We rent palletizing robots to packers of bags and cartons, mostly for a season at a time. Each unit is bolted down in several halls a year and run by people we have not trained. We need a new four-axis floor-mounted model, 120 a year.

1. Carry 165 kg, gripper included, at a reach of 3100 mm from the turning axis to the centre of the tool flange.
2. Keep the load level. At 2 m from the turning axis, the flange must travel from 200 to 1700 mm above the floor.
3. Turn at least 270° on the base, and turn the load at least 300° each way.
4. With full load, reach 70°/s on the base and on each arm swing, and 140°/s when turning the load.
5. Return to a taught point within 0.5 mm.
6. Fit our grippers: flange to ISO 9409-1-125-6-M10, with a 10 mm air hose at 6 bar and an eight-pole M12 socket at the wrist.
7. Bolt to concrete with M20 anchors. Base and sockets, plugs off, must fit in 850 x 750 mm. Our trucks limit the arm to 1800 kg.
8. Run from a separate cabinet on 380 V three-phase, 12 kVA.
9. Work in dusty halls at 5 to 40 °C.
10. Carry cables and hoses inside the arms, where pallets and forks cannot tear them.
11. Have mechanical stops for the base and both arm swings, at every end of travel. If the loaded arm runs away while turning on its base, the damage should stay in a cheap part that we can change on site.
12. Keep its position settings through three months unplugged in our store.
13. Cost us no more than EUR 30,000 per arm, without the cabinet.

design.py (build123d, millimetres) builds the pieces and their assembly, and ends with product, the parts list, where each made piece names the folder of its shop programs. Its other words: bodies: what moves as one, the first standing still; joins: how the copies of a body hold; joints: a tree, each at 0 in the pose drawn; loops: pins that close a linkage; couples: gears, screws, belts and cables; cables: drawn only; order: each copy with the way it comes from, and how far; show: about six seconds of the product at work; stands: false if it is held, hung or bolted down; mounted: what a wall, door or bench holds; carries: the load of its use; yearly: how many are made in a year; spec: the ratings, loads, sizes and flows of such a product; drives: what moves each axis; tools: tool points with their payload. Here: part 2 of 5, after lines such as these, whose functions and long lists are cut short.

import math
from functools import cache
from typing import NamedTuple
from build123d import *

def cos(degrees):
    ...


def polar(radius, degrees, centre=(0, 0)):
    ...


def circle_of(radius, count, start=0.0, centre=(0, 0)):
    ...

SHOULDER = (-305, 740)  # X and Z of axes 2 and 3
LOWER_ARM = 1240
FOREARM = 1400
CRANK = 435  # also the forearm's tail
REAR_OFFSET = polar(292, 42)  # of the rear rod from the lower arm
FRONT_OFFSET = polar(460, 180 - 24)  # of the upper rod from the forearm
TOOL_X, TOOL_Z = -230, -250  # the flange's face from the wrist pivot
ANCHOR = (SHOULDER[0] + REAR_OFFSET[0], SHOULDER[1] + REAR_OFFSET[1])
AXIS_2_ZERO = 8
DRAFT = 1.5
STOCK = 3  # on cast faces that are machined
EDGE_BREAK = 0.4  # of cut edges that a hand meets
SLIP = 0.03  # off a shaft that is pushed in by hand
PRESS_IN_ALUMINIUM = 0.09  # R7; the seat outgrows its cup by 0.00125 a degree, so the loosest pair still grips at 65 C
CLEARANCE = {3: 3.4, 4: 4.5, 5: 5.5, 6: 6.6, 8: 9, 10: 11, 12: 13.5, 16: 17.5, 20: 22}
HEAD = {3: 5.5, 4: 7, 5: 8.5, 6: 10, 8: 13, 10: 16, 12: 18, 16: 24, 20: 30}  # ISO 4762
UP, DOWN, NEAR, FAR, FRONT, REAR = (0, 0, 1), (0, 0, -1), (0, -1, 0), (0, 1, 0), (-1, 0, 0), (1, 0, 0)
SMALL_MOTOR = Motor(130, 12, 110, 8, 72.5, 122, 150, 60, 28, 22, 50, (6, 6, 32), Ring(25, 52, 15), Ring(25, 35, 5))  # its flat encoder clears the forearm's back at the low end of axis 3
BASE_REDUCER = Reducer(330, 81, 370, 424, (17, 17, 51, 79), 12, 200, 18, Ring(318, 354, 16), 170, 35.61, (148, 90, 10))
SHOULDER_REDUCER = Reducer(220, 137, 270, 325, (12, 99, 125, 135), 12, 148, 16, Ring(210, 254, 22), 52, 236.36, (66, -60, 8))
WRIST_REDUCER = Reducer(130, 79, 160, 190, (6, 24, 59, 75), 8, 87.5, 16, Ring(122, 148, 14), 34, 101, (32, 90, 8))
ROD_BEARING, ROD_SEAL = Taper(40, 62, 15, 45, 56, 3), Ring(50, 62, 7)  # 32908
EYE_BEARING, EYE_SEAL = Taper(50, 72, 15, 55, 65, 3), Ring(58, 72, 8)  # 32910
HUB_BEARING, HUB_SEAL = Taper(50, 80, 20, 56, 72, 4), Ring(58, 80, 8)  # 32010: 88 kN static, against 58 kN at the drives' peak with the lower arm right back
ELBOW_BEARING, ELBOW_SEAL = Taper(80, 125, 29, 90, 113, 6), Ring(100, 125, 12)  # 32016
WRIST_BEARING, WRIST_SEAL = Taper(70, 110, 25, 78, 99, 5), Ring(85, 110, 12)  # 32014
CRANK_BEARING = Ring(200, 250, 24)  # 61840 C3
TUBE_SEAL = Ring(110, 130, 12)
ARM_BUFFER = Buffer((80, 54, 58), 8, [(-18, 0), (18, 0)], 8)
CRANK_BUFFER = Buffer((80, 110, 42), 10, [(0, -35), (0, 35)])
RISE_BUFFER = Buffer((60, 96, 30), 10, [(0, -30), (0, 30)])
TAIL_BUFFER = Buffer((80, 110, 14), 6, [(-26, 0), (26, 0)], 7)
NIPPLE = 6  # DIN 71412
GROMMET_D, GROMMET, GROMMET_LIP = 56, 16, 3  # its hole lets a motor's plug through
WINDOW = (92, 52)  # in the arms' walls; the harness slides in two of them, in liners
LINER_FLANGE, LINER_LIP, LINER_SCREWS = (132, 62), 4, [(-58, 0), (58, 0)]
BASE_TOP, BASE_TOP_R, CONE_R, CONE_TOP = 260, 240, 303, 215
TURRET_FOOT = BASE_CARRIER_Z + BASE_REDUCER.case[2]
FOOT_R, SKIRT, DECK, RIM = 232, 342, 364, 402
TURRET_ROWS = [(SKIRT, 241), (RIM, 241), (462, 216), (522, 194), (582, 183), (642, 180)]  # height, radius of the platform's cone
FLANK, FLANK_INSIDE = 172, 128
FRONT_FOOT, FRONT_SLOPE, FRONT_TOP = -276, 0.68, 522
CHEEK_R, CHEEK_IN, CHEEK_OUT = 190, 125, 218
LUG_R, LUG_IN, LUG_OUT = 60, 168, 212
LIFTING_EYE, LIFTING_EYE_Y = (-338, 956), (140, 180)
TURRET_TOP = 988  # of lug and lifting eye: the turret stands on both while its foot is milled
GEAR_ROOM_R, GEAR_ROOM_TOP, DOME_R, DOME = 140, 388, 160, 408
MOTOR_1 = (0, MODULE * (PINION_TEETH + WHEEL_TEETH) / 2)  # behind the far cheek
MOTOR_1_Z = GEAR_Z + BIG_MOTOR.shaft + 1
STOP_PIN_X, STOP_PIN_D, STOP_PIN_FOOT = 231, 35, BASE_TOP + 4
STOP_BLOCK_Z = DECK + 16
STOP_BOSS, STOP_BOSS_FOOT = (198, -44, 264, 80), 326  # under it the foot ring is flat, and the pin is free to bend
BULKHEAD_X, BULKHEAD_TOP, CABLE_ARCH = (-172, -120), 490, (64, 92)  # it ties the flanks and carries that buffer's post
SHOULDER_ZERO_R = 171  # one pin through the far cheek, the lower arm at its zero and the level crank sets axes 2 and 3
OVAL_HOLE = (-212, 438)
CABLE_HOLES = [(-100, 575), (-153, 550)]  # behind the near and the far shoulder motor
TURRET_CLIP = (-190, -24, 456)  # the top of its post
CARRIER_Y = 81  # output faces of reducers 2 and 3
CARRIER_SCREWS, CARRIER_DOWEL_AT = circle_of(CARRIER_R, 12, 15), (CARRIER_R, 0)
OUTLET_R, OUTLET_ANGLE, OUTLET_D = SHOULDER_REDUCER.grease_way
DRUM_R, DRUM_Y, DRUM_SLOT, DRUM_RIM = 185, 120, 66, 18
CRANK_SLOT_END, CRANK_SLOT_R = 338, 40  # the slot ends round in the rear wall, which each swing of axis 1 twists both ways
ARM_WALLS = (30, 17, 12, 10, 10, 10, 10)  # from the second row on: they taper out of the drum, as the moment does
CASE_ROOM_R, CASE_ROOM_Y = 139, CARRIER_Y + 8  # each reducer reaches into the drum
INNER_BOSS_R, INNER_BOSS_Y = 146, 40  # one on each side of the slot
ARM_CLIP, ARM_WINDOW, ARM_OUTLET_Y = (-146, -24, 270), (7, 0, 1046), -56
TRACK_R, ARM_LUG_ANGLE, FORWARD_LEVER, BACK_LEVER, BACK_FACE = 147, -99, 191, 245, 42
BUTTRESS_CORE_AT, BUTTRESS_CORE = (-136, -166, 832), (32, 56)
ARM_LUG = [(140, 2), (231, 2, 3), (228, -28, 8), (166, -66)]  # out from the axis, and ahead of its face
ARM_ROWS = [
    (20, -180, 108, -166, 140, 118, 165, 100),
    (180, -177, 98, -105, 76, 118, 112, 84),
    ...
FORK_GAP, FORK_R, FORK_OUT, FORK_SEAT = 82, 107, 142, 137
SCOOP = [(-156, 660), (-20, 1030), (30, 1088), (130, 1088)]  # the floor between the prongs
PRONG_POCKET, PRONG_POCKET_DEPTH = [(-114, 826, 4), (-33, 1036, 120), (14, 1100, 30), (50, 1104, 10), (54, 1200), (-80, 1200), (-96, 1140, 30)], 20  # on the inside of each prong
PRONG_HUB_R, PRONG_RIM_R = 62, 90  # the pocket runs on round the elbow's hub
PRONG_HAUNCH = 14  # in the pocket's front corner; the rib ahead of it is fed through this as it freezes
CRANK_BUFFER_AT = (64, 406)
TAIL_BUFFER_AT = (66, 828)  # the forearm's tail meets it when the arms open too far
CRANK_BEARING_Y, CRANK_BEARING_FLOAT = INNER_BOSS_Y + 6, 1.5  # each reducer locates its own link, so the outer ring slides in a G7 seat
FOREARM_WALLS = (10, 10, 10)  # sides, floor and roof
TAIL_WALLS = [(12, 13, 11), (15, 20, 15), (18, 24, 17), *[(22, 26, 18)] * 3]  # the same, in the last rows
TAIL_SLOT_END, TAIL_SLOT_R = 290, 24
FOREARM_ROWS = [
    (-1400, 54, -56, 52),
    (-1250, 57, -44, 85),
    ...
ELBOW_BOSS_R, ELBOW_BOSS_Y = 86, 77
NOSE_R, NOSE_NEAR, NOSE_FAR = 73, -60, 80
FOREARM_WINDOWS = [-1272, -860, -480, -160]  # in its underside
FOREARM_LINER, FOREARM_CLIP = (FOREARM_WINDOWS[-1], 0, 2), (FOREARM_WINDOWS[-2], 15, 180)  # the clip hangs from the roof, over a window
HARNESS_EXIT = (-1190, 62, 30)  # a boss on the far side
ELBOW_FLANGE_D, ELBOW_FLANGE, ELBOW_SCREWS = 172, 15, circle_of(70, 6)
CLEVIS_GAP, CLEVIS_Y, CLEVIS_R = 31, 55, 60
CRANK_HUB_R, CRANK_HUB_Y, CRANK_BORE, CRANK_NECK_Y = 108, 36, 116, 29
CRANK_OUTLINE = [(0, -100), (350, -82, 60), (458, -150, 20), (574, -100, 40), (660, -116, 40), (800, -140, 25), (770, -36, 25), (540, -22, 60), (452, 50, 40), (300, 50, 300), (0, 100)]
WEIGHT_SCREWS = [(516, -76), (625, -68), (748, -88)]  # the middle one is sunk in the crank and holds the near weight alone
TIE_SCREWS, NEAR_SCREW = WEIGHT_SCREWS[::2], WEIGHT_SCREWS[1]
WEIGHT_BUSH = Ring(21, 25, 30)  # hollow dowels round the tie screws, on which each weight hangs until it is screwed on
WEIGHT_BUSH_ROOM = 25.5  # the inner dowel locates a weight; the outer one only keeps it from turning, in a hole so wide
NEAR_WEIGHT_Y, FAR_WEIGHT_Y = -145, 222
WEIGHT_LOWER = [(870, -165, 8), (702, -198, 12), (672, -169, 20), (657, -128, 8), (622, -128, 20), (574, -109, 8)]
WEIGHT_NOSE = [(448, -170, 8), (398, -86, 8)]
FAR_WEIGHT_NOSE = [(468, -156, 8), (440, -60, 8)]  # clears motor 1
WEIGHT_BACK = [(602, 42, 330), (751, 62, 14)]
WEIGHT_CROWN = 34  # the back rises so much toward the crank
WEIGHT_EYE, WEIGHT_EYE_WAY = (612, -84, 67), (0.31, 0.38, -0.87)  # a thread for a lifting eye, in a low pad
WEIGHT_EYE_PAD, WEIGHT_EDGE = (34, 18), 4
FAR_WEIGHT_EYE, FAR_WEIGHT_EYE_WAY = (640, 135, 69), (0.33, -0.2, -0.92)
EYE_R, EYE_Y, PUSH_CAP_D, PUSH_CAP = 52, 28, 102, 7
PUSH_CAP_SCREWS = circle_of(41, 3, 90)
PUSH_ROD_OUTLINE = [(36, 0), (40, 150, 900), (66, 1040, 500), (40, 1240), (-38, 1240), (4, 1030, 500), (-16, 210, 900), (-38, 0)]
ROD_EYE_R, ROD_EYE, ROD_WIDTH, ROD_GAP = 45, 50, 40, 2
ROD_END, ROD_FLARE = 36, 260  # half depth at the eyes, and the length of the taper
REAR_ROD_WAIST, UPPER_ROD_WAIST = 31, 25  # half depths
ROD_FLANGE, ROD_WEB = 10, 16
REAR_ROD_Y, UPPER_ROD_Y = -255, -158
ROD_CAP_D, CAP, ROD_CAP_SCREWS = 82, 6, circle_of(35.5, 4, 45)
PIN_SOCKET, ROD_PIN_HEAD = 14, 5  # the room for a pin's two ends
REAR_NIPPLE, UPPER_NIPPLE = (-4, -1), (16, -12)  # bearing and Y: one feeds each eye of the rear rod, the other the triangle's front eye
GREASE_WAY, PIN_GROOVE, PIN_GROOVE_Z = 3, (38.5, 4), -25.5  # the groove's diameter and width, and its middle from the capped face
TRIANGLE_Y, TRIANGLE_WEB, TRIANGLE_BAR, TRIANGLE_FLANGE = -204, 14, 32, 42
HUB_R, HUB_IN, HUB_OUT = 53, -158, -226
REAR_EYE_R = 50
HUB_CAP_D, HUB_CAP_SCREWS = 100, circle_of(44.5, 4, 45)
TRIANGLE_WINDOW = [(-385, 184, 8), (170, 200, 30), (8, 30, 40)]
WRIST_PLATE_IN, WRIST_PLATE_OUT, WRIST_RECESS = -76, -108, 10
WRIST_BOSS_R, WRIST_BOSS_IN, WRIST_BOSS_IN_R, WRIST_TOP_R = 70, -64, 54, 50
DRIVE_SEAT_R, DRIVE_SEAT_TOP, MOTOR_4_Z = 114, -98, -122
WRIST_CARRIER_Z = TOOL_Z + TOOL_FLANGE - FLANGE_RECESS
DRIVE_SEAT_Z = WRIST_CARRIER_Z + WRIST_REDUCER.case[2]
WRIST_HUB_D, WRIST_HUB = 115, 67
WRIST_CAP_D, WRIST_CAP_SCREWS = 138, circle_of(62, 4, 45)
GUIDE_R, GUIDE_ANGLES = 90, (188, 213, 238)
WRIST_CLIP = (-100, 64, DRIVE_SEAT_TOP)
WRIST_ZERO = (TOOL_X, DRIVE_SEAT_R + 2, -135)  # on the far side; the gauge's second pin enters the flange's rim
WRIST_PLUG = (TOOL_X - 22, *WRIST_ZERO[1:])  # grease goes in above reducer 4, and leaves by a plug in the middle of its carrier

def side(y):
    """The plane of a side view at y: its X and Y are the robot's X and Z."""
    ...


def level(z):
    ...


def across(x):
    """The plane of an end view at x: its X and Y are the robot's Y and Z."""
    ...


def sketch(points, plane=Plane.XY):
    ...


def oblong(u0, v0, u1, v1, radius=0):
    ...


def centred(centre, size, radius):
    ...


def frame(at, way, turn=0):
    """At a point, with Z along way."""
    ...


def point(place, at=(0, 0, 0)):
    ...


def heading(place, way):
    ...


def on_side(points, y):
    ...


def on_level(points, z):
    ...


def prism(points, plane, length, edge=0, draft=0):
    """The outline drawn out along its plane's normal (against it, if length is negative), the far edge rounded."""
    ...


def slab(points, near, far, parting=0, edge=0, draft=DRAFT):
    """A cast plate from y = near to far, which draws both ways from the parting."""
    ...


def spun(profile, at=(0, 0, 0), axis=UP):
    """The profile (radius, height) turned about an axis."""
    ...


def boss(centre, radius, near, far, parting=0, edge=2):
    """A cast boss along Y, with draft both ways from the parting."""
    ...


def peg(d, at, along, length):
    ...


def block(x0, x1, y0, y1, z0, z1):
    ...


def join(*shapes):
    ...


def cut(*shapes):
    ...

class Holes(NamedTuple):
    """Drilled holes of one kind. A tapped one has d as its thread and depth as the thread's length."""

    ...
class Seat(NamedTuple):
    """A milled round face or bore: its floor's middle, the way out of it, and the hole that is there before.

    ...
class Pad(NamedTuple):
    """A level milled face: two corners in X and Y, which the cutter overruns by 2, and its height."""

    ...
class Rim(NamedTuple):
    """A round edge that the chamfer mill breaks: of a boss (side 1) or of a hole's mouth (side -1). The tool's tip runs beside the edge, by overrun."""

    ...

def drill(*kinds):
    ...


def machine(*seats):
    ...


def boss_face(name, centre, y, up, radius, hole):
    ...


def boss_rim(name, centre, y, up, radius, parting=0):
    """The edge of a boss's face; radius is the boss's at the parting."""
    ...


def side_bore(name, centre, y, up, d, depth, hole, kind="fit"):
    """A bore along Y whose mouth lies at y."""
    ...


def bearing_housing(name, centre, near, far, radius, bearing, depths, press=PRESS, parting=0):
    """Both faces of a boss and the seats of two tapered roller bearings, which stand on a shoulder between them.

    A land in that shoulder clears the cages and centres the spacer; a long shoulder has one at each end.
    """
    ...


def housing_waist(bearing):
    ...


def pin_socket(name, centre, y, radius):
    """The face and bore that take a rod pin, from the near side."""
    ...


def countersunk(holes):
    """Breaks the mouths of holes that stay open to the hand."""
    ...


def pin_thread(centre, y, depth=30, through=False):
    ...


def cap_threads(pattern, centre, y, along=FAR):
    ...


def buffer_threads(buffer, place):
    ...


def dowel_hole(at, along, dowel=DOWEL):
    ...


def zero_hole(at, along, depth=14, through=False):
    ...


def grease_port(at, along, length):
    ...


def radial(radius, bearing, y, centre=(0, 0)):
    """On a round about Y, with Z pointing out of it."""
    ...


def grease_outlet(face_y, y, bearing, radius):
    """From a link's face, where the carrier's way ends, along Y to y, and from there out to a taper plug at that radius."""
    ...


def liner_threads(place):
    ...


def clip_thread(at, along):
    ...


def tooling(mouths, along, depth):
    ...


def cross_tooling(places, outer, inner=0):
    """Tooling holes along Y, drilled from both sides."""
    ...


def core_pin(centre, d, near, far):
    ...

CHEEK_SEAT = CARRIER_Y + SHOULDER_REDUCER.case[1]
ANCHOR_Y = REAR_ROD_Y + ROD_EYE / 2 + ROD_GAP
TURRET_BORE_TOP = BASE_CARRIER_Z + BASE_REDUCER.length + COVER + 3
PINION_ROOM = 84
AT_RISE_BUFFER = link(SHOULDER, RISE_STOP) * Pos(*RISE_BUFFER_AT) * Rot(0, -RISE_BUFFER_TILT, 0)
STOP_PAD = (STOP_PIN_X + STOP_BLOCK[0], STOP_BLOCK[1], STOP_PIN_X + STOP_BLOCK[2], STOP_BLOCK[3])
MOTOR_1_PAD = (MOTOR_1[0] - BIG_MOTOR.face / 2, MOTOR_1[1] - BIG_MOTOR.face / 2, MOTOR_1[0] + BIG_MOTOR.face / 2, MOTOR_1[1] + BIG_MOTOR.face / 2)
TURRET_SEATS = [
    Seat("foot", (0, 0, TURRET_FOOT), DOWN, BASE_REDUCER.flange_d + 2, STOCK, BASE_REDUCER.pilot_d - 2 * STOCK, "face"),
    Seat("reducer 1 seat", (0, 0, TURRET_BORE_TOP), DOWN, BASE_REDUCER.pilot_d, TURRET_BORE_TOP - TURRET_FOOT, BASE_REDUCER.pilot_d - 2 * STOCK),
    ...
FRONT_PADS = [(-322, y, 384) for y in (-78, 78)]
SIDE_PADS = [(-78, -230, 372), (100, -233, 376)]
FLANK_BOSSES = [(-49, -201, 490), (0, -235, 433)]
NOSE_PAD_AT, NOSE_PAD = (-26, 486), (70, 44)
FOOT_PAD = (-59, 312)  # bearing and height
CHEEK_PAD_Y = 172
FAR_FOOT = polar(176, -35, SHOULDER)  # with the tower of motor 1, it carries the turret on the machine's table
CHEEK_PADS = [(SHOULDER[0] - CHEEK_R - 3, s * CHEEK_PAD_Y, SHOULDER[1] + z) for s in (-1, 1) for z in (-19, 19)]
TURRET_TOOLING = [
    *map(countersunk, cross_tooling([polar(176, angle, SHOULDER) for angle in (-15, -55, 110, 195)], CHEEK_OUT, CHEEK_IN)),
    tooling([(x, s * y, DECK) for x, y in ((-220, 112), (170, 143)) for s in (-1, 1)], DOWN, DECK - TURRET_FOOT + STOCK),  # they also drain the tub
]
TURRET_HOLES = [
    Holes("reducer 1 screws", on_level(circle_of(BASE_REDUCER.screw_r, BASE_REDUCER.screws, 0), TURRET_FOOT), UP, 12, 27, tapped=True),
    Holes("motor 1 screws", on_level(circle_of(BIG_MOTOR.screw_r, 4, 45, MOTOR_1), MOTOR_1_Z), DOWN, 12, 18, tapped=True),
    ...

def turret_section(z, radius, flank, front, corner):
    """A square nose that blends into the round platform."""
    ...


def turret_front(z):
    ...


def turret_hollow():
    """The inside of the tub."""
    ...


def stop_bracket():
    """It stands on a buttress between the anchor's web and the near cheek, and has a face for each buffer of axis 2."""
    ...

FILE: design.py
@cache
def turret_casting():
    top, (eye_x, eye_z) = TURRET_ROWS[-1][0], LIFTING_EYE
    lug = [(-150, 660), (-108, 690, 20), (-100, 745, 120), polar(LUG_R / cos(62), 47, ANCHOR) + (LUG_R,), (-240, 942, 160), (-330, 920)]
    pilot, recess = SHOULDER_REDUCER.pilot_d / 2 - STOCK, SHOULDER_REDUCER.flange_d / 2 + 1 - STOCK
    bore, tube_hole = BASE_REDUCER.pilot_d / 2 - STOCK, TUBE_SEAL.bore / 2 + 3
    gear_room = [(GEAR_ROOM_R + 3, TURRET_BORE_TOP), (GEAR_ROOM_R, TURRET_BORE_TOP + 3), (GEAR_ROOM_R, GEAR_ROOM_TOP - 3), (GEAR_ROOM_R - 3, GEAR_ROOM_TOP)]
    shoulder = (SHOULDER[0], 0, SHOULDER[1])
    post = [point(AT_RISE_BUFFER, (s * RISE_BUFFER.size[0] / 2, 0, 0))[::2] for s in (1, -1)]
    with BuildPart() as turret:
        # Tub: a nose that leans forward on a round platform, open to the rear
        loft([turret_section(z, r, FLANK, turret_front(z), 16) for z, r in TURRET_ROWS])
        cut(turret_hollow())
        cut(
            prism([(300, RIM), (36, RIM, 20), (30, 478, 40), (0, 520, 150), (-72, 610, 150), (-88, 700), (300, 700)], side(0), 300),
            prism([(300, RIM), (-112, RIM, 16), (-112, 700), (300, 700)], side(0), -300),
            prism(oblong(-FLANK_INSIDE + 3, FRONT_TOP, FLANK_INSIDE - 3, 700, 3), across(-520), 220),
            block(STOP_PAD[0] - 8, 270, STOP_PAD[1] - 4, STOP_PAD[3] + 4, DECK + 0.5, RIM + 1),
            core_pin(SHOULDER, 2 * ARM_LUG[1][0] + 10, -DRUM_Y - 4, 4 - DRUM_SLOT),  # the lower arm's lug passes here
        )
        # Cheeks, the anchor of the rear rod and the lifting eye
        join(
            *[spun([(0, CHEEK_IN), (CHEEK_R - 2, CHEEK_IN), (CHEEK_R, CHEEK_IN + 2), (CHEEK_R, CHEEK_OUT, 12), (0, CHEEK_OUT)], shoulder, (0, s, 0)) for s in (-1, 1)],
            *[prism([(-250, top - 8), (-113, top - 8), (-118, 730), (-250, 730)], side(s * (FLANK_INSIDE + 1)), -s * (FLANK - FLANK_INSIDE - 2)) for s in (-1, 1)],
            slab(lug, -LUG_OUT, -LUG_IN, -(LUG_OUT + LUG_IN) / 2, 8, 0),
            spun([(0, LUG_OUT - 12), (51, LUG_OUT - 12), (51, LUG_OUT), (43, LUG_OUT + 9, 16), (42, STOCK - ANCHOR_Y), (0, STOCK - ANCHOR_Y)], (ANCHOR[0], 0, ANCHOR[1]), NEAR),
            slab([(eye_x - 40, 900), (eye_x + 50, 900), (eye_x + 34, eye_z + 34, 30), (eye_x - 34, eye_z + 34, 30)], *LIFTING_EYE_Y, sum(LIFTING_EYE_Y) / 2, 5, 0),
        )
        split(bisect_by=level(TURRET_TOP), keep=Keep.BOTTOM)
        # Foot ring, gear housing, the tower of motor 1, pads and rims
        join(
            spun([(0, TURRET_FOOT - STOCK), (FOOT_R, TURRET_FOOT - STOCK), (FOOT_R, SKIRT + 4), (DOME_R + 8, SKIRT + 4), (DOME_R + 2, DECK), (DOME_R, DOME, 12), (0, DOME)]),
            prism(oblong(*STOP_BOSS, 14), level(STOP_BOSS_FOOT), STOP_BLOCK_Z - STOP_BOSS_FOOT - 4),
            spun([(0, DECK - 2), (15, DECK - 2), (11, TURRET_CLIP[2]), (0, TURRET_CLIP[2])], (*TURRET_CLIP[:2], 0)),
            stop_bracket(),
            block(*BULKHEAD_X, 2 - FLANK, FLANK - 2, DECK - 2, BULKHEAD_TOP),
            prism([*post, (post[1][0], DECK - 2), (post[0][0], DECK - 2)], side(-RISE_BUFFER.size[1] / 2 - 2), -RISE_BUFFER.size[1] - 4),
            peg(132, (*MOTOR_1, SKIRT + 8), UP, MOTOR_1_Z - SKIRT - 10),
            prism(oblong(*MOTOR_1_PAD, 26), level(MOTOR_1_Z + STOCK), -34),
            prism(oblong(*STOP_PAD, 8), level(STOP_BLOCK_Z + STOCK), -14),
            *[prism(oblong(s * CHEEK_PAD_Y - 15, SHOULDER[1] - 36, s * CHEEK_PAD_Y + 15, SHOULDER[1] + 36, 6), across(CHEEK_PADS[0][0]), 14) for s in (-1, 1)],
            *[prism(oblong(y - 22, z - 22, y + 22, z + 22, 8), across(x), 44, draft=-12) for x, y, z in FRONT_PADS],
            spun([(0, CHEEK_OUT - 14), (12, CHEEK_OUT - 14), (10.5, MOTOR_1_PAD[3]), (0, MOTOR_1_PAD[3])], (FAR_FOOT[0], 0, FAR_FOOT[1]), FAR),
            prism(oblong(-70, 374, 70, 404, 4), across(FRONT_PADS[0][0] + 4), 32),
            *[prism(oblong(x - 16, z - 16, x + 16, z + 16, 6), side(y), -20) for x, y, z in SIDE_PADS],
            *[spun([(0, 0), (9, 0, 2), (16, 22), (0, 22)], at, FAR) for at in FLANK_BOSSES],
            prism(centred((0, 0), NOSE_PAD, 6), Plane(frame((turret_front(NOSE_PAD_AT[1]), *NOSE_PAD_AT), (-1, 0, -FRONT_SLOPE))).offset(3), -6),
            prism(centred((0, FOOT_PAD[1]), (24, 24), 4), across(FOOT_R + 3), -8).rotate(Axis.Z, FOOT_PAD[0]),
            prism(oblong(OVAL_HOLE[0] - 30, OVAL_HOLE[1] - 46, OVAL_HOLE[0] + 30, OVAL_HOLE[1] + 46, 29), side(-FLANK + 6), 12, 3),
        )
        # Cored rooms and openings
        cut(
            *[spun([(0, 100), (pilot, 100), (pilot, CHEEK_SEAT + STOCK), (recess, CHEEK_SEAT + STOCK), (recess, 240), (0, 240)], shoulder, (0, s, 0)) for s in (-1, 1)],
            block(STOP_PIN_X - STOP_PIN_D / 2 - 2.5, 270, -110, 110, BASE_TOP, STOP_BOSS_FOOT),
            prism(centred(BUTTRESS_CORE_AT[1:], BUTTRESS_CORE, 15), across(BUTTRESS_CORE_AT[0]), 120),
            prism(centred((0, TURRET_CLIP[2] + 14), CABLE_ARCH, 30), across(BULKHEAD_X[0] - 1), post[0][0] - BULKHEAD_X[0] + 2),
            *[peg(GROMMET_D, (x, s * 100, z), (0, s, 0), 120) for s, (x, z) in zip((-1, 1), CABLE_HOLES)],
            prism(oblong(OVAL_HOLE[0] - 21, OVAL_HOLE[1] - 37, OVAL_HOLE[0] + 21, OVAL_HOLE[1] + 37, 20), side(-100), 130),
            spun([(0, 280), (bore, 280), (bore, TURRET_BORE_TOP), *gear_room, (tube_hole, GEAR_ROOM_TOP), (tube_hole, 440), (0, 440)]),
            peg(PINION_ROOM, (*MOTOR_1, TURRET_BORE_TOP + 4), UP, 110),
            peg(PINION_ROOM - 16, (MOTOR_1[0], MOTOR_1[1] - 14, TURRET_BORE_TOP - 2), UP, 8),
        )
    return turret.part


def make_turret():
    with BuildPart() as turret:
        add(turret_casting())
        machine(*TURRET_SEATS)
        drill(*TURRET_TOOLING, *TURRET_HOLES)
    return turret.part


# ================================================================ Lower arm
ARM_TOP = (0, LOWER_ARM)
ON_ARM_BUFFERS = [frame((x, 0, z), REAR, 90) for x, z in (CRANK_BUFFER_AT, TAIL_BUFFER_AT)]
ON_ARM_LINER = frame(ARM_WINDOW, UP, 90)
ARM_SEATS = [
    side_bore("carrier seat", (0, 0), -CASE_ROOM_Y, NEAR, SHOULDER_REDUCER.carrier_d, CASE_ROOM_Y - CARRIER_Y, 90),
    side_bore("crank bearing seat", (0, 0), CASE_ROOM_Y, FAR, CRANK_BEARING.d + SLIP, CASE_ROOM_Y - CRANK_BEARING_Y + CRANK_BEARING_FLOAT, CRANK_BEARING.d - 12),
    *[side_bore("elbow flange seat", ARM_TOP, s * FORK_OUT, (0, s, 0), ELBOW_FLANGE_D + 2, FORK_OUT - FORK_SEAT, ELBOW_SEAL.bore - 2 * STOCK, "spot") for s in (-1, 1)],
    *[side_bore("elbow bore", ARM_TOP, s * FORK_SEAT, (0, s, 0), ELBOW_SEAL.bore, FORK_SEAT - FORK_GAP + 1, ELBOW_SEAL.bore - 2 * STOCK) for s in (-1, 1)],
]
ARM_TOOLING = cross_tooling([polar(162, 110), polar(162, 250), polar(97, 160, ARM_TOP), polar(97, 50, ARM_TOP)], FORK_OUT, DRUM_SLOT - 1)
ARM_HOLES = [
    Holes("carrier screws", on_side(CARRIER_SCREWS, -CARRIER_Y), FAR, 16, 29, tapped=True),
    *[Holes("elbow flange screws", on_side([(u, LOWER_ARM + v) for u, v in ELBOW_SCREWS], s * FORK_SEAT), (0, -s, 0), 10, 24, tapped=True) for s in (-1, 1)],
    dowel_hole(*on_side([CARRIER_DOWEL_AT], -CARRIER_Y), FAR),
    zero_hole(*on_side([polar(SHOULDER_ZERO_R, -AXIS_2_ZERO)], DRUM_Y), NEAR, DRUM_Y - DRUM_SLOT, True),
    *map(buffer_threads, (CRANK_BUFFER, TAIL_BUFFER), ON_ARM_BUFFERS),
    clip_thread(ARM_CLIP, FRONT),
    liner_threads(ON_ARM_LINER),
    *grease_outlet(-CARRIER_Y, ARM_OUTLET_Y, OUTLET_ANGLE, INNER_BOSS_R),
]


def arm_section(z, front, front_y, crease, rear_crease, flank, rear, rear_y, wall=0):
    """Eight sides, and a ridge along the parting for draft."""
    lean, slant = math.tan(math.radians(DRAFT)), 0.42 * wall
    half = [(front + wall + lean * front_y, front_y - slant, 10), (crease + slant, flank - wall, 22), (rear_crease - slant, flank - wall, 18), (rear - wall - lean * rear_y, rear_y - slant, 10)]
    return sketch([(front + wall, 0), *half, (rear - wall, 0), *[(x, -y, r) for x, y, r in half[::-1]]], level(z))


def track_relief():
    """What the near leg gives up to the turret's bracket, from the lug round to the face of the back stop."""
    end, lean = BACK_LEVER + ARM_BUFFER.size[0] / 2 + 8, math.tan(math.radians(DRAFT))
    with BuildPart() as relief:
        add(prism([(0, 0), polar(260, ARM_LUG_ANGLE), (260, -260), (260, end + 20), (BACK_FACE + 36, end + 20), (BACK_FACE, end, 16), (BACK_FACE, 40)], side(1 - DRUM_SLOT), 60, draft=-DRAFT))
        cut(spun([(0, 0), (TRACK_R + lean * DRUM_SLOT, 0), (TRACK_R - lean * 70, DRUM_SLOT + 70), (0, DRUM_SLOT + 70)], axis=NEAR))
    return relief.part


@cache
def arm_skin():
    with BuildPart() as arm:
        loft([arm_section(*row) for row in ARM_ROWS])
        join(boss((0, 0), DRUM_R, -DRUM_Y, DRUM_Y, edge=6), boss(ARM_TOP, FORK_R + 3, -FORK_OUT, FORK_OUT, edge=5))
        join(*[prism(oblong(-58, z - 44, 58, z + 44, 10), across(x), -16) for x, z in (CRANK_BUFFER_AT, TAIL_BUFFER_AT)])
        add(prism(ARM_LUG, side(-DRUM_SLOT), DRUM_Y - DRUM_SLOT, draft=DRAFT).rotate(Axis.Y, -ARM_LUG_ANGLE))
        cut(track_relief())
    return arm.part


def prong_pockets():
    floor = FORK_GAP + PRONG_POCKET_DEPTH
    foot, head = (Vector(x, 0, z) for x, z, _ in (PRONG_POCKET[0], PRONG_POCKET[-1]))
    rib, haunch = Plane(foot, x_dir=FAR, z_dir=head - foot), [(floor + 1, 1), (floor + 1, -PRONG_HAUNCH - 1), (floor - PRONG_HAUNCH - 1, 1)]
    with BuildPart() as pockets:
        add(prism(PRONG_POCKET, side(-floor), -2 * floor))
        cut(*[prism([(s * y, ahead) for y, ahead in haunch], rib, LOWER_ARM - foot.Z) for s in (-1, 1)])
        add(core_pin(ARM_TOP, 2 * PRONG_RIM_R, -floor, floor))
        cut(core_pin(ARM_TOP, 2 * PRONG_HUB_R, -floor, floor))
    return pockets.part


def fork_room():
    """Between the prongs. The floor has a level seat for the liner, through which the cables come out."""
    seat = centred(ARM_WINDOW, [size + 5 for size in LINER_FLANGE[::-1]], 26)
    with BuildPart() as room:
        add(prism([(-190, 660), SCOOP[0], SCOOP[1] + (200,), SCOOP[2] + (60,), SCOOP[3], (130, 1390), (-190, 1390)], side(-FORK_GAP), -2 * FORK_GAP))
        cut(prism(seat, level(ARM_WINDOW[2]), -44))
        join(prism(seat, level(ARM_WINDOW[2]), 60), prism(centred(ARM_WINDOW, WINDOW[::-1], 25), level(ARM_WINDOW[2] + 1), -100), prong_pockets())
    return room.part


def crank_slot():
    front = -DRUM_R + DRUM_RIM + 4
    section = [(-140, 200), (front, 60, 60), (front, -70, 120), (-50, -165), (-75, -240), (250, -240), (250, CRANK_SLOT_END), (0, CRANK_SLOT_END)]
    with BuildPart() as slot:
        add(prism(section, side(-DRUM_Y), -2 * DRUM_Y))
        add(prism(oblong(-DRUM_SLOT, -300, DRUM_SLOT, CRANK_SLOT_END, CRANK_SLOT_R), across(-200), 500), mode=Mode.INTERSECT)
    return slot.part


@cache
def arm_room():
    """The hollow of the beam, the crank's slot and the fork."""
    with BuildPart() as room:
        loft([arm_section(*row, wall) for row, wall in zip(ARM_ROWS[1:], ARM_WALLS)])
        cut(prism([(-176, 540), *[(x + ARM_WALLS[-1], z - 14) for x, z in SCOOP[:2]], (170, 1120), (170, 1300), (-170, 1300)], side(-140), -280))
        cut(*[prism(oblong(-48, z - 40, 48, z + 40, 10), across(x), -32) for x, z in (CRANK_BUFFER_AT, TAIL_BUFFER_AT)])
        # Metal behind the face of the back stop, and under the liner's seat
        cut(block(BACK_FACE - 28, 140, -140, -DRUM_SLOT, 170, 350), prism(centred(ARM_WINDOW, [size + 22 for size in LINER_FLANGE[::-1]], 34), level(ARM_WINDOW[2] - 10), 30))
        # The crank's slot, and the keyhole by which the cables come in
        add(crank_slot())
        add(prism([(-26, -240), (58, -240), (58, -84, 20), (16, -62, 12), (16, 6, 15), (-16, 6, 15), (-16, -62, 12), (-26, -70, 6)], Plane((-100, 0, 0), x_dir=NEAR, z_dir=FRONT), 110))
        add(block(-120, -40, -58, 26, -240, -100))
        cut(*[peg(2 * INNER_BOSS_R, (0, s * INNER_BOSS_Y, 0), (0, s, 0), 40) for s in (-1, 1)], peg(26, ARM_CLIP, FRONT, 24))
        add(fork_room())
        add(core_pin(ARM_TOP, ELBOW_SEAL.bore - 2 * STOCK, -FORK_OUT, FORK_OUT))
        add(core_pin((0, 0), 90, -DRUM_Y, 0))
        add(core_pin((0, 0), CRANK_BEARING.d - 12, 0, DRUM_Y))
        join(*[peg(2 * CASE_ROOM_R, (0, s * CASE_ROOM_Y, 0), (0, s, 0), DRUM_Y - CASE_ROOM_Y) for s in (-1, 1)])
    return room.part


def make_lower_arm():
    with BuildPart() as arm:
        add(arm_skin())
        cut(arm_room())
        machine(*ARM_SEATS)
        drill(*ARM_TOOLING, *ARM_HOLES)
    return arm.part


# ================================================================ Forearm
NOSE, TAIL = (-FOREARM, 0), (CRANK, 0)
ELBOW_DEPTH = ELBOW_SEAL.width + ELBOW_BEARING.width
NOSE_DEPTHS = (WRIST_SEAL.width + WRIST_BEARING.width, 14 + WRIST_BEARING.width)
CLEVIS_CORE = EYE_SEAL.bore - 2 * STOCK


def clevis_seats(name):
    faces = [boss_face(f"{name} face", TAIL, s * CLEVIS_Y, (0, s, 0), CLEVIS_R, CLEVIS_CORE) for s in (-1, 1)]
    rims = [boss_rim(name, TAIL, s * CLEVIS_Y, (0, s, 0), CLEVIS_R) for s in (-1, 1)]
    return faces + rims + [side_bore(f"{name} bore", TAIL, s * CLEVIS_Y, (0, s, 0), EYE_SEAL.bore, CLEVIS_Y - CLEVIS_GAP + 1, CLEVIS_CORE) for s in (-1, 1)]


CLEVIS_THREADS = Holes("push rod pin screws", on_side([(CRANK + u, v) for u, v in PUSH_CAP_SCREWS], -CLEVIS_Y), FAR, 6, 13, tapped=True)
FOREARM_SEATS = [
    *bearing_housing("elbow", (0, 0), -ELBOW_BOSS_Y, ELBOW_BOSS_Y, ELBOW_BOSS_R, ELBOW_BEARING, (ELBOW_DEPTH, ELBOW_DEPTH), PRESS_IN_ALUMINIUM),
    *bearing_housing("wrist", NOSE, NOSE_NEAR, NOSE_FAR, NOSE_R, WRIST_BEARING, NOSE_DEPTHS, PRESS_IN_ALUMINIUM),
    *clevis_seats("tail"),
]
FOREARM_TOOLING = [holes._replace(reamed=True) for holes in cross_tooling([(-1295, 20), (-60, 110), (250, 70)], ELBOW_BOSS_Y)]
ON_FOREARM_LINER = frame(FOREARM_LINER, DOWN)
FOREARM_HOLES = [CLEVIS_THREADS, cap_threads(WRIST_CAP_SCREWS, NOSE, NOSE_FAR, NEAR), liner_threads(ON_FOREARM_LINER), clip_thread(FOREARM_CLIP, UP)]


def forearm_section(x, half, bottom, top, walls=(0, 0, 0)):
    lean, y, corner = math.tan(math.radians(DRAFT)) * half, half - walls[0], 0.4 * walls[0] or 11
    z0, z1 = bottom + walls[1], top - walls[2]
    return sketch([(0, z0), (y, z0 + lean, corner), (y, z1 - lean, corner), (0, z1), (-y, z1 - lean, corner), (-y, z0 + lean, corner)], across(x))


@cache
def forearm_skin():
    with BuildPart() as forearm:
        loft([forearm_section(*row) for row in FOREARM_ROWS])
        join(
            boss((0, 0), ELBOW_BOSS_R, -ELBOW_BOSS_Y - STOCK, ELBOW_BOSS_Y + STOCK),
            boss(NOSE, NOSE_R, NOSE_NEAR - STOCK, NOSE_FAR + STOCK),
            boss(TAIL, CLEVIS_R, -CLEVIS_Y - STOCK, CLEVIS_Y + STOCK),
            spun([(0, -10), (GROMMET_D / 2 + 9, -10), (GROMMET_D / 2 + 8, 0, 2), (0, 0)], HARNESS_EXIT, FAR),
            prism(centred((FOREARM_LINER[0] + 8, 0), (LINER_FLANGE[0] + 20, LINER_FLANGE[1] + 4), 26), level(FOREARM_LINER[2]), 12),  # the liner's seat
        )
    return forearm.part


def tail_slot():
    """The push rod's slot; it ends round in the floor, which is under tension there."""
    with BuildPart() as slot:
        add(prism([(TAIL_SLOT_END, -100), (530, -100), (530, 110), (376, 110), (376, 42, 10), (TAIL_SLOT_END, 63, 10)], side(-CLEVIS_GAP), -2 * CLEVIS_GAP))
        add(prism(oblong(TAIL_SLOT_END, -CLEVIS_GAP, 600, CLEVIS_GAP, TAIL_SLOT_R), level(-100), 220), mode=Mode.INTERSECT)
    return slot.part


@cache
def forearm_room():
    """The hollow of the beam, its windows and the push rod's slot."""
    walls = [FOREARM_WALLS] * (len(FOREARM_ROWS) - len(TAIL_WALLS)) + TAIL_WALLS
    with BuildPart() as room:
        loft([forearm_section(*row, wall) for row, wall in zip(FOREARM_ROWS, walls)])
        cut(block(310, 500, -90, 90, -90, 150), core_pin((0, 0), 2 * ELBOW_BOSS_R - 6, -90, 90), core_pin(NOSE, 2 * NOSE_R - 6, -90, 90), peg(20, FOREARM_CLIP, UP, 18))
        join(
            *[prism(centred((x, 0), WINDOW, 25), level(-80), 80 + (0 if x < -1000 else 50)) for x in FOREARM_WINDOWS],
            prism(oblong(-1324, -13, -1262, 13, 12), level(30), 90),
            peg(GROMMET_D, HARNESS_EXIT, NEAR, 40),
            tail_slot(),
            core_pin((0, 0), housing_waist(ELBOW_BEARING), -ELBOW_BOSS_Y - STOCK, ELBOW_BOSS_Y + STOCK),
            core_pin(NOSE, housing_waist(WRIST_BEARING), NOSE_NEAR - STOCK, NOSE_FAR + STOCK),
            core_pin(TAIL, CLEVIS_CORE, -CLEVIS_Y - STOCK, CLEVIS_Y + STOCK),
        )
    return room.part


def make_forearm():
    with BuildPart() as forearm:
        add(forearm_skin())
        cut(forearm_room())
        machine(*FOREARM_SEATS)
        drill(*FOREARM_TOOLING, *FOREARM_HOLES)
    return forearm.part


# ================================================================ Crank and counterweights
WEIGHT_PAD_R, BUSH_DEPTH, NEAR_SCREW_SEAT = 27, WEIGHT_BUSH.width / 2 + 1, CLEVIS_Y - 21


def bush_seats(y, along, places=TIE_SCREWS):
    return Holes("hollow dowels", on_side(places, y), along, WEIGHT_BUSH.d, BUSH_DEPTH, reamed=True)


def weight_sockets(y, along):
    return [bush_seats(y, along, TIE_SCREWS[:1]), Holes("outer dowel", on_side(TIE_SCREWS[1:], y), along, WEIGHT_BUSH_ROOM, BUSH_DEPTH)]


CRANK_SEATS = [
    *clevis_seats("eye"),
    boss_face("hub face", (0, 0), CRANK_HUB_Y, FAR, CRANK_HUB_R, CRANK_BORE - 2 * STOCK),
    side_bore("hub pilot", (0, 0), CRANK_HUB_Y, FAR, CRANK_BORE, 10, CRANK_BORE - 2 * STOCK),
    *[boss_face("weight pad", at, s * CLEVIS_Y, (0, s, 0), WEIGHT_PAD_R, 0) for s in (-1, 1) for at in WEIGHT_SCREWS],
    side_bore("screw head", NEAR_SCREW, CLEVIS_Y, FAR, HEAD[20] + 3, CLEVIS_Y - NEAR_SCREW_SEAT, 0, "spot"),
]
CRANK_TOOLING = cross_tooling([(250, -30), (250, 30), (690, -76)], CLEVIS_Y)
CRANK_HOLES = [
    CLEVIS_THREADS,
    Holes("carrier screws", on_side(CARRIER_SCREWS, CRANK_HUB_Y), NEAR, 16, 28, tapped=True),
    dowel_hole(*on_side([CARRIER_DOWEL_AT], CRANK_HUB_Y), NEAR),
    zero_hole((SHOULDER_ZERO_R, CLEVIS_Y - 3, 0), NEAR, 20),
    *grease_outlet(CRANK_HUB_Y, 0, -OUTLET_ANGLE, CRANK_HUB_R),
    *[bush_seats(s * CLEVIS_Y, (0, -s, 0)) for s in (-1, 1)],
    Holes("weight screws", on_side(WEIGHT_SCREWS, -CLEVIS_Y), FAR, CLEARANCE[20], 2 * CLEVIS_Y, through=True),
]

@cache
def crank_skin():
    with BuildPart() as crank:
        add(slab(CRANK_OUTLINE, -CLEVIS_Y + 3, CLEVIS_Y - 3, edge=4))
        neck = [(0, CRANK_NECK_Y), (INNER_BOSS_R + 4, CRANK_NECK_Y, 5), (INNER_BOSS_R + 6, CLEVIS_Y), (0, CLEVIS_Y)]  # it runs between the lower arm's bosses
        cut(*[spun(neck, axis=way) for way in (NEAR, FAR)])
        join(boss((0, 0), CRANK_HUB_R, -CRANK_HUB_Y, CRANK_HUB_Y + STOCK), boss(TAIL, CLEVIS_R, -CLEVIS_Y - STOCK, CLEVIS_Y + STOCK))
        join(*[boss(at, WEIGHT_PAD_R, -CLEVIS_Y - STOCK, CLEVIS_Y + STOCK) for at in WEIGHT_SCREWS])
    return crank.part


@cache
def crank_room():
    """The channel in which the push rod swings."""
    with BuildPart() as room:
        channel = [(104, 140), (104, -62, 20), (362, -52, 60), (460, -118, 16), (574, -74, 40), (660, -90, 40), (840, -121), (840, 140)]
        add(prism(channel, side(-CLEVIS_GAP), -2 * CLEVIS_GAP))
        cut(core_pin((0, 0), 2 * INNER_BOSS_R + 58, -40, 40), *[core_pin(at, 46, -40, 40) for at in WEIGHT_SCREWS])
        add(core_pin((0, 0), CRANK_BORE - 2 * STOCK, -CRANK_HUB_Y, CRANK_HUB_Y + STOCK))
        add(core_pin(TAIL, CLEVIS_CORE, -CLEVIS_Y - STOCK, CLEVIS_Y + STOCK))
    return room.part


def make_crank():
    with BuildPart() as crank:
        add(crank_skin())
        cut(crank_room())
        machine(*CRANK_SEATS)
        drill(*CRANK_TOOLING, *CRANK_HOLES)
    return crank.part


WEIGHT_FACE, WEIGHT_WEB = 64, 70  # from the crank's middle plane; under the pocket
TIE_SCREW = 240
FAR_WEIGHT_SEAT = TIE_SCREW - CLEVIS_Y - 58
NEAR_POCKET = [(464, -140, 12), (436, -82, 12), (614, 40, 60), (734, 52, 16), (830, -146, 12), (712, -168, 12), (680, -104, 20), (574, -84, 30)]
FAR_POCKET = [(484, -111, 18), (488, -52, 18), (622, 0, 60), (730, 22, 16), (808, -134, 14), (718, -150, 14), (694, -107, 20), (574, -85, 30)]
FAR_WEIGHT_SEATS = [
    *[boss_face("pad", at, CLEVIS_Y, NEAR, WEIGHT_PAD_R, 0) for at in WEIGHT_SCREWS],
    *[side_bore("screw seat", at, FAR_WEIGHT_SEAT + STOCK, FAR, 34, STOCK, 0, "spot") for at in TIE_SCREWS],
]
FAR_WEIGHT_TOOLING = tooling(on_side([(566, -60), (626, -22), (712, -8), (760, -124)], FAR_WEIGHT_SEAT + STOCK), NEAR, FAR_WEIGHT_SEAT + STOCK - WEIGHT_FACE)
NEAR_WEIGHT_HOLES = [
    *weight_sockets(-CLEVIS_Y, NEAR),
    Holes("weight screws", on_side(WEIGHT_SCREWS, -CLEVIS_Y), NEAR, 20, 62, tapped=True),
    Holes("lifting eye", [WEIGHT_EYE], WEIGHT_EYE_WAY, 12, 20, tapped=True),
]
FAR_WEIGHT_HOLES = [
    *weight_sockets(CLEVIS_Y, FAR),
    Holes("weight screws", on_side(TIE_SCREWS, CLEVIS_Y), FAR, CLEARANCE[20], FAR_WEIGHT_SEAT - CLEVIS_Y, through=True),
    Holes("lifting eye", [FAR_WEIGHT_EYE], FAR_WEIGHT_EYE_WAY, 12, 22, tapped=True),
]


def weight_skin(nose, outer, stock, edge=0, eye_pad=None):
    """The back slopes away from the crank, and the other faces have the pattern's draft. It bears on three pads."""
    s = math.copysign(1, outer)
    inner, top = s * WEIGHT_FACE, CLEVIS_Y - stock
    rises = (0.4 * WEIGHT_CROWN, WEIGHT_CROWN, WEIGHT_CROWN + 6)
    back = [(x, z + rise, r) for (x, z, r), rise in zip([nose[1], *WEIGHT_BACK], rises)]
    over_back = lambda k, y, drop=0: sketch([(300, 200), (300, -136 + k * rises[0] - drop), (602, 42 + k * rises[1] - drop, 330), (900, 82 + k * (rises[2] + 6) - drop), (900, 200)], side(y))
    pad = [(0, top), (WEIGHT_PAD_R - 3, top), (WEIGHT_PAD_R - 1, WEIGHT_FACE + 1), (0, WEIGHT_FACE + 1)]
    with BuildPart() as weight:
        add(prism([*WEIGHT_LOWER, nose[0], *back], side(inner), inner - outer, edge, DRAFT))
        slope = loft([over_back(1.05, inner - s), over_back(0, outer + s)], mode=Mode.PRIVATE)
        cut(slope - eye_pad if eye_pad else slope)
        if edge:  # the back rolls over into the outer face
            loft([over_back(0, outer - s * edge * run, edge * drop) for run, drop in ((1.4, -0.8), (0.4, 0.1), (-0.1, 1))], mode=Mode.SUBTRACT)
        join(*[spun(pad, (x, 0, z), (0, s, 0)) for x, z in WEIGHT_SCREWS])
    return weight.part


def near_weight_skin(stock=0):
    top = Plane(WEIGHT_EYE, x_dir=Vector(WEIGHT_EYE_WAY).cross(Vector(FAR)), z_dir=WEIGHT_EYE_WAY)
    with BuildPart() as pad:
        loft([sketch(centred((0, 0), [size + 2 * run for size in WEIGHT_EYE_PAD], 4 + run), top.offset(depth)) for depth, run in ((0, 0), (4, 12))])
    return weight_skin(WEIGHT_NOSE, NEAR_WEIGHT_Y, stock, WEIGHT_EDGE, pad.part)


def near_weight_room():
    with BuildPart() as room:
        add(prism(NEAR_POCKET, side(-WEIGHT_FACE), -NEAR_WEIGHT_Y - WEIGHT_FACE - WEIGHT_WEB, 4, 3))
        cut(*[core_pin(at, 2 * WEIGHT_PAD_R - 2, NEAR_WEIGHT_Y, -CLEVIS_Y) for at in WEIGHT_SCREWS])
    return room.part


def far_weight_casting():
    with BuildPart() as weight:
        add(weight_skin(FAR_WEIGHT_NOSE, FAR_WEIGHT_Y, STOCK))
        cut(prism(FAR_POCKET, side(FAR_WEIGHT_Y + 1), FAR_WEIGHT_Y + 1 - FAR_WEIGHT_SEAT - STOCK, 4, DRAFT))
    return weight.part


def make_near_weight():
    with BuildPart() as weight:
        add(near_weight_skin())
        cut(near_weight_room())
        drill(*NEAR_WEIGHT_HOLES)
    return weight.part


def make_far_weight():
    with BuildPart() as weight:
        add(far_weight_casting())
        machine(*FAR_WEIGHT_SEATS)
        drill(FAR_WEIGHT_TOOLING, *FAR_WEIGHT_HOLES)
    return weight.part


# ================================================================ Rods: each stands along Z, about its middle plane
ROD_DEPTHS = (ROD_PIN_HEAD + ROD_BEARING.width, ROD_SEAL.width + ROD_BEARING.width)
EYE_DEPTH = EYE_SEAL.width + EYE_BEARING.width
ROD_FACE = ROD_EYE / 2


def rod_housing(name, centre, y=0, parting=0):
    return bearing_housing(name, centre, y - ROD_FACE, y + ROD_FACE, ROD_EYE_R, ROD_BEARING, ROD_DEPTHS, parting=parting)


def nipple_holes(place, to, through=True):
    """Its thread, and the way on to that radius."""
    mouths, along = [point(place)], heading(place, DOWN)
    return [Holes("grease nipple", mouths, along, NIPPLE, 8, tapped=True), Holes("grease way", mouths, along, GREASE_WAY, ROD_EYE_R - to + 1, through=through)]


ON_ROD_NIPPLES = [radial(ROD_EYE_R, *REAR_NIPPLE, ARM_TOP), radial(ROD_EYE_R, *UPPER_NIPPLE), radial(ROD_EYE_R, *REAR_NIPPLE)]
REAR_ROD_SEATS = [*rod_housing("lower eye", (0, 0)), *rod_housing("upper eye", ARM_TOP)]
REAR_ROD_HOLES = [*[cap_threads(ROD_CAP_SCREWS, at, -ROD_FACE) for at in ((0, 0), ARM_TOP)], *[holes for place in ON_ROD_NIPPLES[::2] for holes in nipple_holes(place, ROD_BEARING.land / 2)]]
UPPER_ROD_SEATS = [
    *pin_socket("rear eye", (0, 0), -ROD_FACE, ROD_EYE_R),
    boss_face("rear eye face", (0, 0), ROD_FACE, FAR, ROD_EYE_R, 0),
    *[boss_rim("rear eye", (0, 0), s * ROD_FACE, (0, s, 0), ROD_EYE_R) for s in (-1, 1)],
    *rod_housing("front eye", (0, FOREARM)),
]
UPPER_ROD_HOLES = [pin_thread((0, 0), -ROD_FACE, ROD_EYE - PIN_SOCKET, True), cap_threads(ROD_CAP_SCREWS, (0, FOREARM), -ROD_FACE), *nipple_holes(ON_ROD_NIPPLES[1], ROD_BEARING.bore / 2, through=False)]
PUSH_ROD_SEATS = [seat for at in ((0, 0), ARM_TOP) for seat in bearing_housing("eye", at, -EYE_Y, EYE_Y, EYE_R, EYE_BEARING, (EYE_DEPTH, EYE_DEPTH))]


def web_tooling(*places):
    return [tooling(on_side(places, -ROD_WEB / 2), FAR, ROD_WEB)]


REAR_ROD_TOOLING, UPPER_ROD_TOOLING = (web_tooling((0, ROD_EYE_R + 24), (0, length - ROD_EYE_R - 24)) for length in (LOWER_ARM, FOREARM))
PUSH_ROD_TOOLING = web_tooling((4, EYE_R + 30), (13, LOWER_ARM - EYE_R - 30))


def waisted(length, waist, start, inset):
    edge = [(ROD_END - inset - (ROD_END - waist) * start / ROD_FLARE, start, 5 if start else 0), (waist - inset, ROD_FLARE, 3000)]
    edge += [(x, length - z, r) for x, z, r in edge[::-1]]
    return edge + [(-x, z, r) for x, z, r in edge[::-1]]


def rod_skin(shank, recess, length, eye_r, eye_y):
    """An I-section between two eyes."""
    with BuildPart() as rod:
        add(slab(shank, -ROD_WIDTH / 2, ROD_WIDTH / 2, edge=2.5))
        cut(*[prism(recess, side(s * ROD_WIDTH / 2), s * (ROD_WIDTH - ROD_WEB) / 2, 3, 8) for s in (-1, 1)])
        join(*[boss((0, z), eye_r, -eye_y - STOCK, eye_y + STOCK) for z in (0, length)])
    return rod.part


@cache
def levelling_rod_skin(length, waist):
    return rod_skin(waisted(length, waist, 0, 0), waisted(length, waist, ROD_EYE_R + 8, ROD_FLANGE), length, ROD_EYE_R, ROD_FACE)


@cache
def push_rod_skin():
    recess = [(26, 64, 6), (29, 150, 900), (55, 1040, 500), (37, 1176, 6), (-14, 1176, 6), (15, 1030, 500), (-5, 210, 900), (-20, 64, 6)]
    return rod_skin(PUSH_ROD_OUTLINE, recess, LOWER_ARM, EYE_R, EYE_Y)


def rod_cores(bearing, places, eye_y):
    return [core_pin(at, housing_waist(bearing), -eye_y - STOCK, eye_y + STOCK) for at in places]


def make_rear_rod():
    with BuildPart() as rod:
        add(levelling_rod_skin(LOWER_ARM, REAR_ROD_WAIST))
        cut(*rod_cores(ROD_BEARING, [(0, 0), ARM_TOP], ROD_FACE))
        machine(*REAR_ROD_SEATS)
        drill(*REAR_ROD_TOOLING, *REAR_ROD_HOLES)
    return rod.part


def make_upper_rod():
    with BuildPart() as rod:
        add(levelling_rod_skin(FOREARM, UPPER_ROD_WAIST))
        cut(*rod_cores(ROD_BEARING, [(0, FOREARM)], ROD_FACE))
        machine(*UPPER_ROD_SEATS)
        drill(*UPPER_ROD_TOOLING, *UPPER_ROD_HOLES)
    return rod.part


def make_push_rod():
    with BuildPart() as rod:
        add(push_rod_skin())
        cut(*rod_cores(EYE_BEARING, [(0, 0), ARM_TOP], EYE_Y))
        machine(*PUSH_ROD_SEATS)
        drill(*PUSH_ROD_TOOLING)
    return rod.part


# ================================================================ Triangle
FRONT_EYE_Y = UPPER_ROD_Y - ROD_EYE - ROD_GAP
HUB_WASHER_ROOM = 10
HUB_DEPTHS = (HUB_WASHER_ROOM + HUB_BEARING.width, HUB_SEAL.width + HUB_BEARING.width)
TRIANGLE_SEATS = [
    *bearing_housing("hub", (0, 0), HUB_OUT, HUB_IN, HUB_R, HUB_BEARING, HUB_DEPTHS, parting=TRIANGLE_Y),
    *rod_housing("front eye", FRONT_OFFSET, FRONT_EYE_Y, TRIANGLE_Y),
    *pin_socket("rear eye", REAR_OFFSET, ANCHOR_Y, REAR_EYE_R),
    boss_rim("rear eye", REAR_OFFSET, ANCHOR_Y, NEAR, REAR_EYE_R, TRIANGLE_Y),
]
# The rear rod bends the bar between hub and rear eye, so that bar is left whole; the tooling holes stand in the front bar and the top web
TRIANGLE_TOOLING = [tooling([*on_side([(-300, 133), (-110, 49)], TRIANGLE_Y - TRIANGLE_BAR / 2), (70, TRIANGLE_Y - TRIANGLE_WEB / 2, 213)], FAR, TRIANGLE_BAR)]
TRIANGLE_HOLES = [cap_threads(HUB_CAP_SCREWS, (0, 0), HUB_OUT), cap_threads(ROD_CAP_SCREWS, FRONT_OFFSET, FRONT_EYE_Y - ROD_FACE), pin_thread(REAR_OFFSET, ANCHOR_Y)]


@cache
def triangle_skin():
    (fx, fz), (rx, rz), y = FRONT_OFFSET, REAR_OFFSET, TRIANGLE_Y
    with BuildPart() as triangle:
        add(slab([(fx - 14, fz - 36), (-14, -42), (28, -34), (rx + 22, rz - 20), (rx, rz + 42), (fx, fz + 36)], y - TRIANGLE_WEB / 2, y + TRIANGLE_WEB / 2, y, 2))
        add(slab([(fx - 15, fz - 38), (-15, -44), (30, -36), (rx + 24, rz - 22), (rx - 22, rz + 22), (8, 50), (fx + 14, fz + 22)], y - TRIANGLE_BAR / 2, y + TRIANGLE_BAR / 2, y, 5))
        add(slab([(fx, fz + 31), (rx, rz + 38), (rx, rz + 49), (fx, fz + 42)], y - TRIANGLE_FLANGE / 2, y + TRIANGLE_FLANGE / 2, y, 2.5))
        cut(*[prism(TRIANGLE_WINDOW, side(y), s * 30, draft=-3) for s in (-1, 1)])
        join(
            boss((0, 0), HUB_R, HUB_OUT - STOCK, HUB_IN + STOCK, y),
            boss(FRONT_OFFSET, ROD_EYE_R, FRONT_EYE_Y - ROD_FACE - STOCK, FRONT_EYE_Y + ROD_FACE + STOCK, y),
            boss(REAR_OFFSET, REAR_EYE_R, ANCHOR_Y - STOCK, ANCHOR_Y + 58, y),
        )
    return triangle.part


def triangle_cores():
    return [core_pin((0, 0), housing_waist(HUB_BEARING), HUB_OUT - STOCK, HUB_IN + STOCK), core_pin(FRONT_OFFSET, housing_waist(ROD_BEARING), FRONT_EYE_Y - ROD_FACE - STOCK, FRONT_EYE_Y + ROD_FACE + STOCK)]


def make_triangle():
    with BuildPart() as triangle:
        add(triangle_skin())
        cut(*triangle_cores())
        machine(*TRIANGLE_SEATS)
        drill(*TRIANGLE_TOOLING, *TRIANGLE_HOLES)
    return triangle.part


# ================================================================ Wrist housing
WRIST_TOP_Y = UPPER_ROD_Y + ROD_FACE + ROD_GAP
TOOL_AXIS = (TOOL_X, 0)
WRIST_ROOM_TOP = WRIST_CARRIER_Z + WRIST_REDUCER.length + 2
MOTOR_4_PAD = (TOOL_X - 63, -63, TOOL_X + 63, 63)
GUIDE_SCREWS, GUIDE_SEAT = [polar(GUIDE_R, angle) for angle in GUIDE_ANGLES], WRIST_PLATE_OUT + WRIST_RECESS + 1
WRIST_SEATS = [
    *[side_bore("screw seat", at, GUIDE_SEAT - 1, NEAR, 16, 1, 0, "spot") for at in GUIDE_SCREWS],
    boss_face("pivot face", (0, 0), WRIST_PLATE_OUT, NEAR, WRIST_HUB_D / 2 + 2, WRIST_BEARING.bore - 2 * STOCK),
    boss_face("pivot face", (0, 0), WRIST_BOSS_IN, FAR, WRIST_BOSS_IN_R, WRIST_BEARING.bore - 2 * STOCK),
    Rim("pivot face", (0, WRIST_PLATE_OUT, 0), NEAR, WRIST_HUB_D + 4, overrun=EDGE_BREAK),
    Rim("pivot face", (0, WRIST_BOSS_IN, 0), FAR, 2 * WRIST_BOSS_IN_R),
    side_bore("pivot bore", (0, 0), WRIST_BOSS_IN, FAR, WRIST_BEARING.bore, WRIST_BOSS_IN - WRIST_PLATE_OUT + 1, WRIST_BEARING.bore - 2 * STOCK),
    *pin_socket("top eye", FRONT_OFFSET, WRIST_TOP_Y, WRIST_TOP_R),
    boss_rim("top eye", FRONT_OFFSET, WRIST_TOP_Y, NEAR, WRIST_TOP_R, (WRIST_PLATE_IN + WRIST_PLATE_OUT) / 2),
    Rim("reducer face", (*TOOL_AXIS, DRIVE_SEAT_Z), DOWN, WRIST_REDUCER.flange_d + 4, overrun=EDGE_BREAK),
    Seat("reducer face", (*TOOL_AXIS, DRIVE_SEAT_Z), DOWN, WRIST_REDUCER.flange_d + 6, STOCK, WRIST_REDUCER.pilot_d - 2 * STOCK, "face"),
    Seat("reducer seat", (*TOOL_AXIS, WRIST_ROOM_TOP), DOWN, WRIST_REDUCER.pilot_d, WRIST_ROOM_TOP - DRIVE_SEAT_Z, WRIST_REDUCER.pilot_d - 2 * STOCK),
    Pad("motor face", MOTOR_4_PAD, MOTOR_4_Z, UP),
    Seat("motor spigot", (*TOOL_AXIS, WRIST_ROOM_TOP - 1), UP, SMALL_MOTOR.spigot, MOTOR_4_Z - WRIST_ROOM_TOP + 1, SMALL_MOTOR.spigot - 2 * STOCK),
]
SEAT_TOOLING = [polar(104, angle, TOOL_AXIS) for angle in (22.5, 112.5, 202.5)]
WRIST_TOOLING = [
    Holes("bracket screws", on_side(GUIDE_SCREWS, WRIST_PLATE_OUT), FAR, 8.4, WRIST_PLATE_IN - WRIST_PLATE_OUT, through=True),
    *[countersunk(tooling(on_level(SEAT_TOOLING, z), way, (DRIVE_SEAT_TOP - DRIVE_SEAT_Z) / 2)) for z, way in ((DRIVE_SEAT_TOP, DOWN), (DRIVE_SEAT_Z + 1, UP))],
]
WRIST_HOLES = [
    pin_thread(FRONT_OFFSET, WRIST_TOP_Y, WRIST_PLATE_IN - WRIST_TOP_Y - PIN_SOCKET, True),
    Holes("reducer screws", on_level(circle_of(WRIST_REDUCER.screw_r, WRIST_REDUCER.screws, 11.25, TOOL_AXIS), DRIVE_SEAT_Z), UP, 8, 18, tapped=True),
    Holes("motor screws", on_level(circle_of(SMALL_MOTOR.screw_r, 4, 45, TOOL_AXIS), MOTOR_4_Z), DOWN, 8, 15, tapped=True),
    *grease_port(WRIST_PLUG, NEAR, 70),
    countersunk(zero_hole(WRIST_ZERO, NEAR)),
    clip_thread(WRIST_CLIP, DOWN),
]
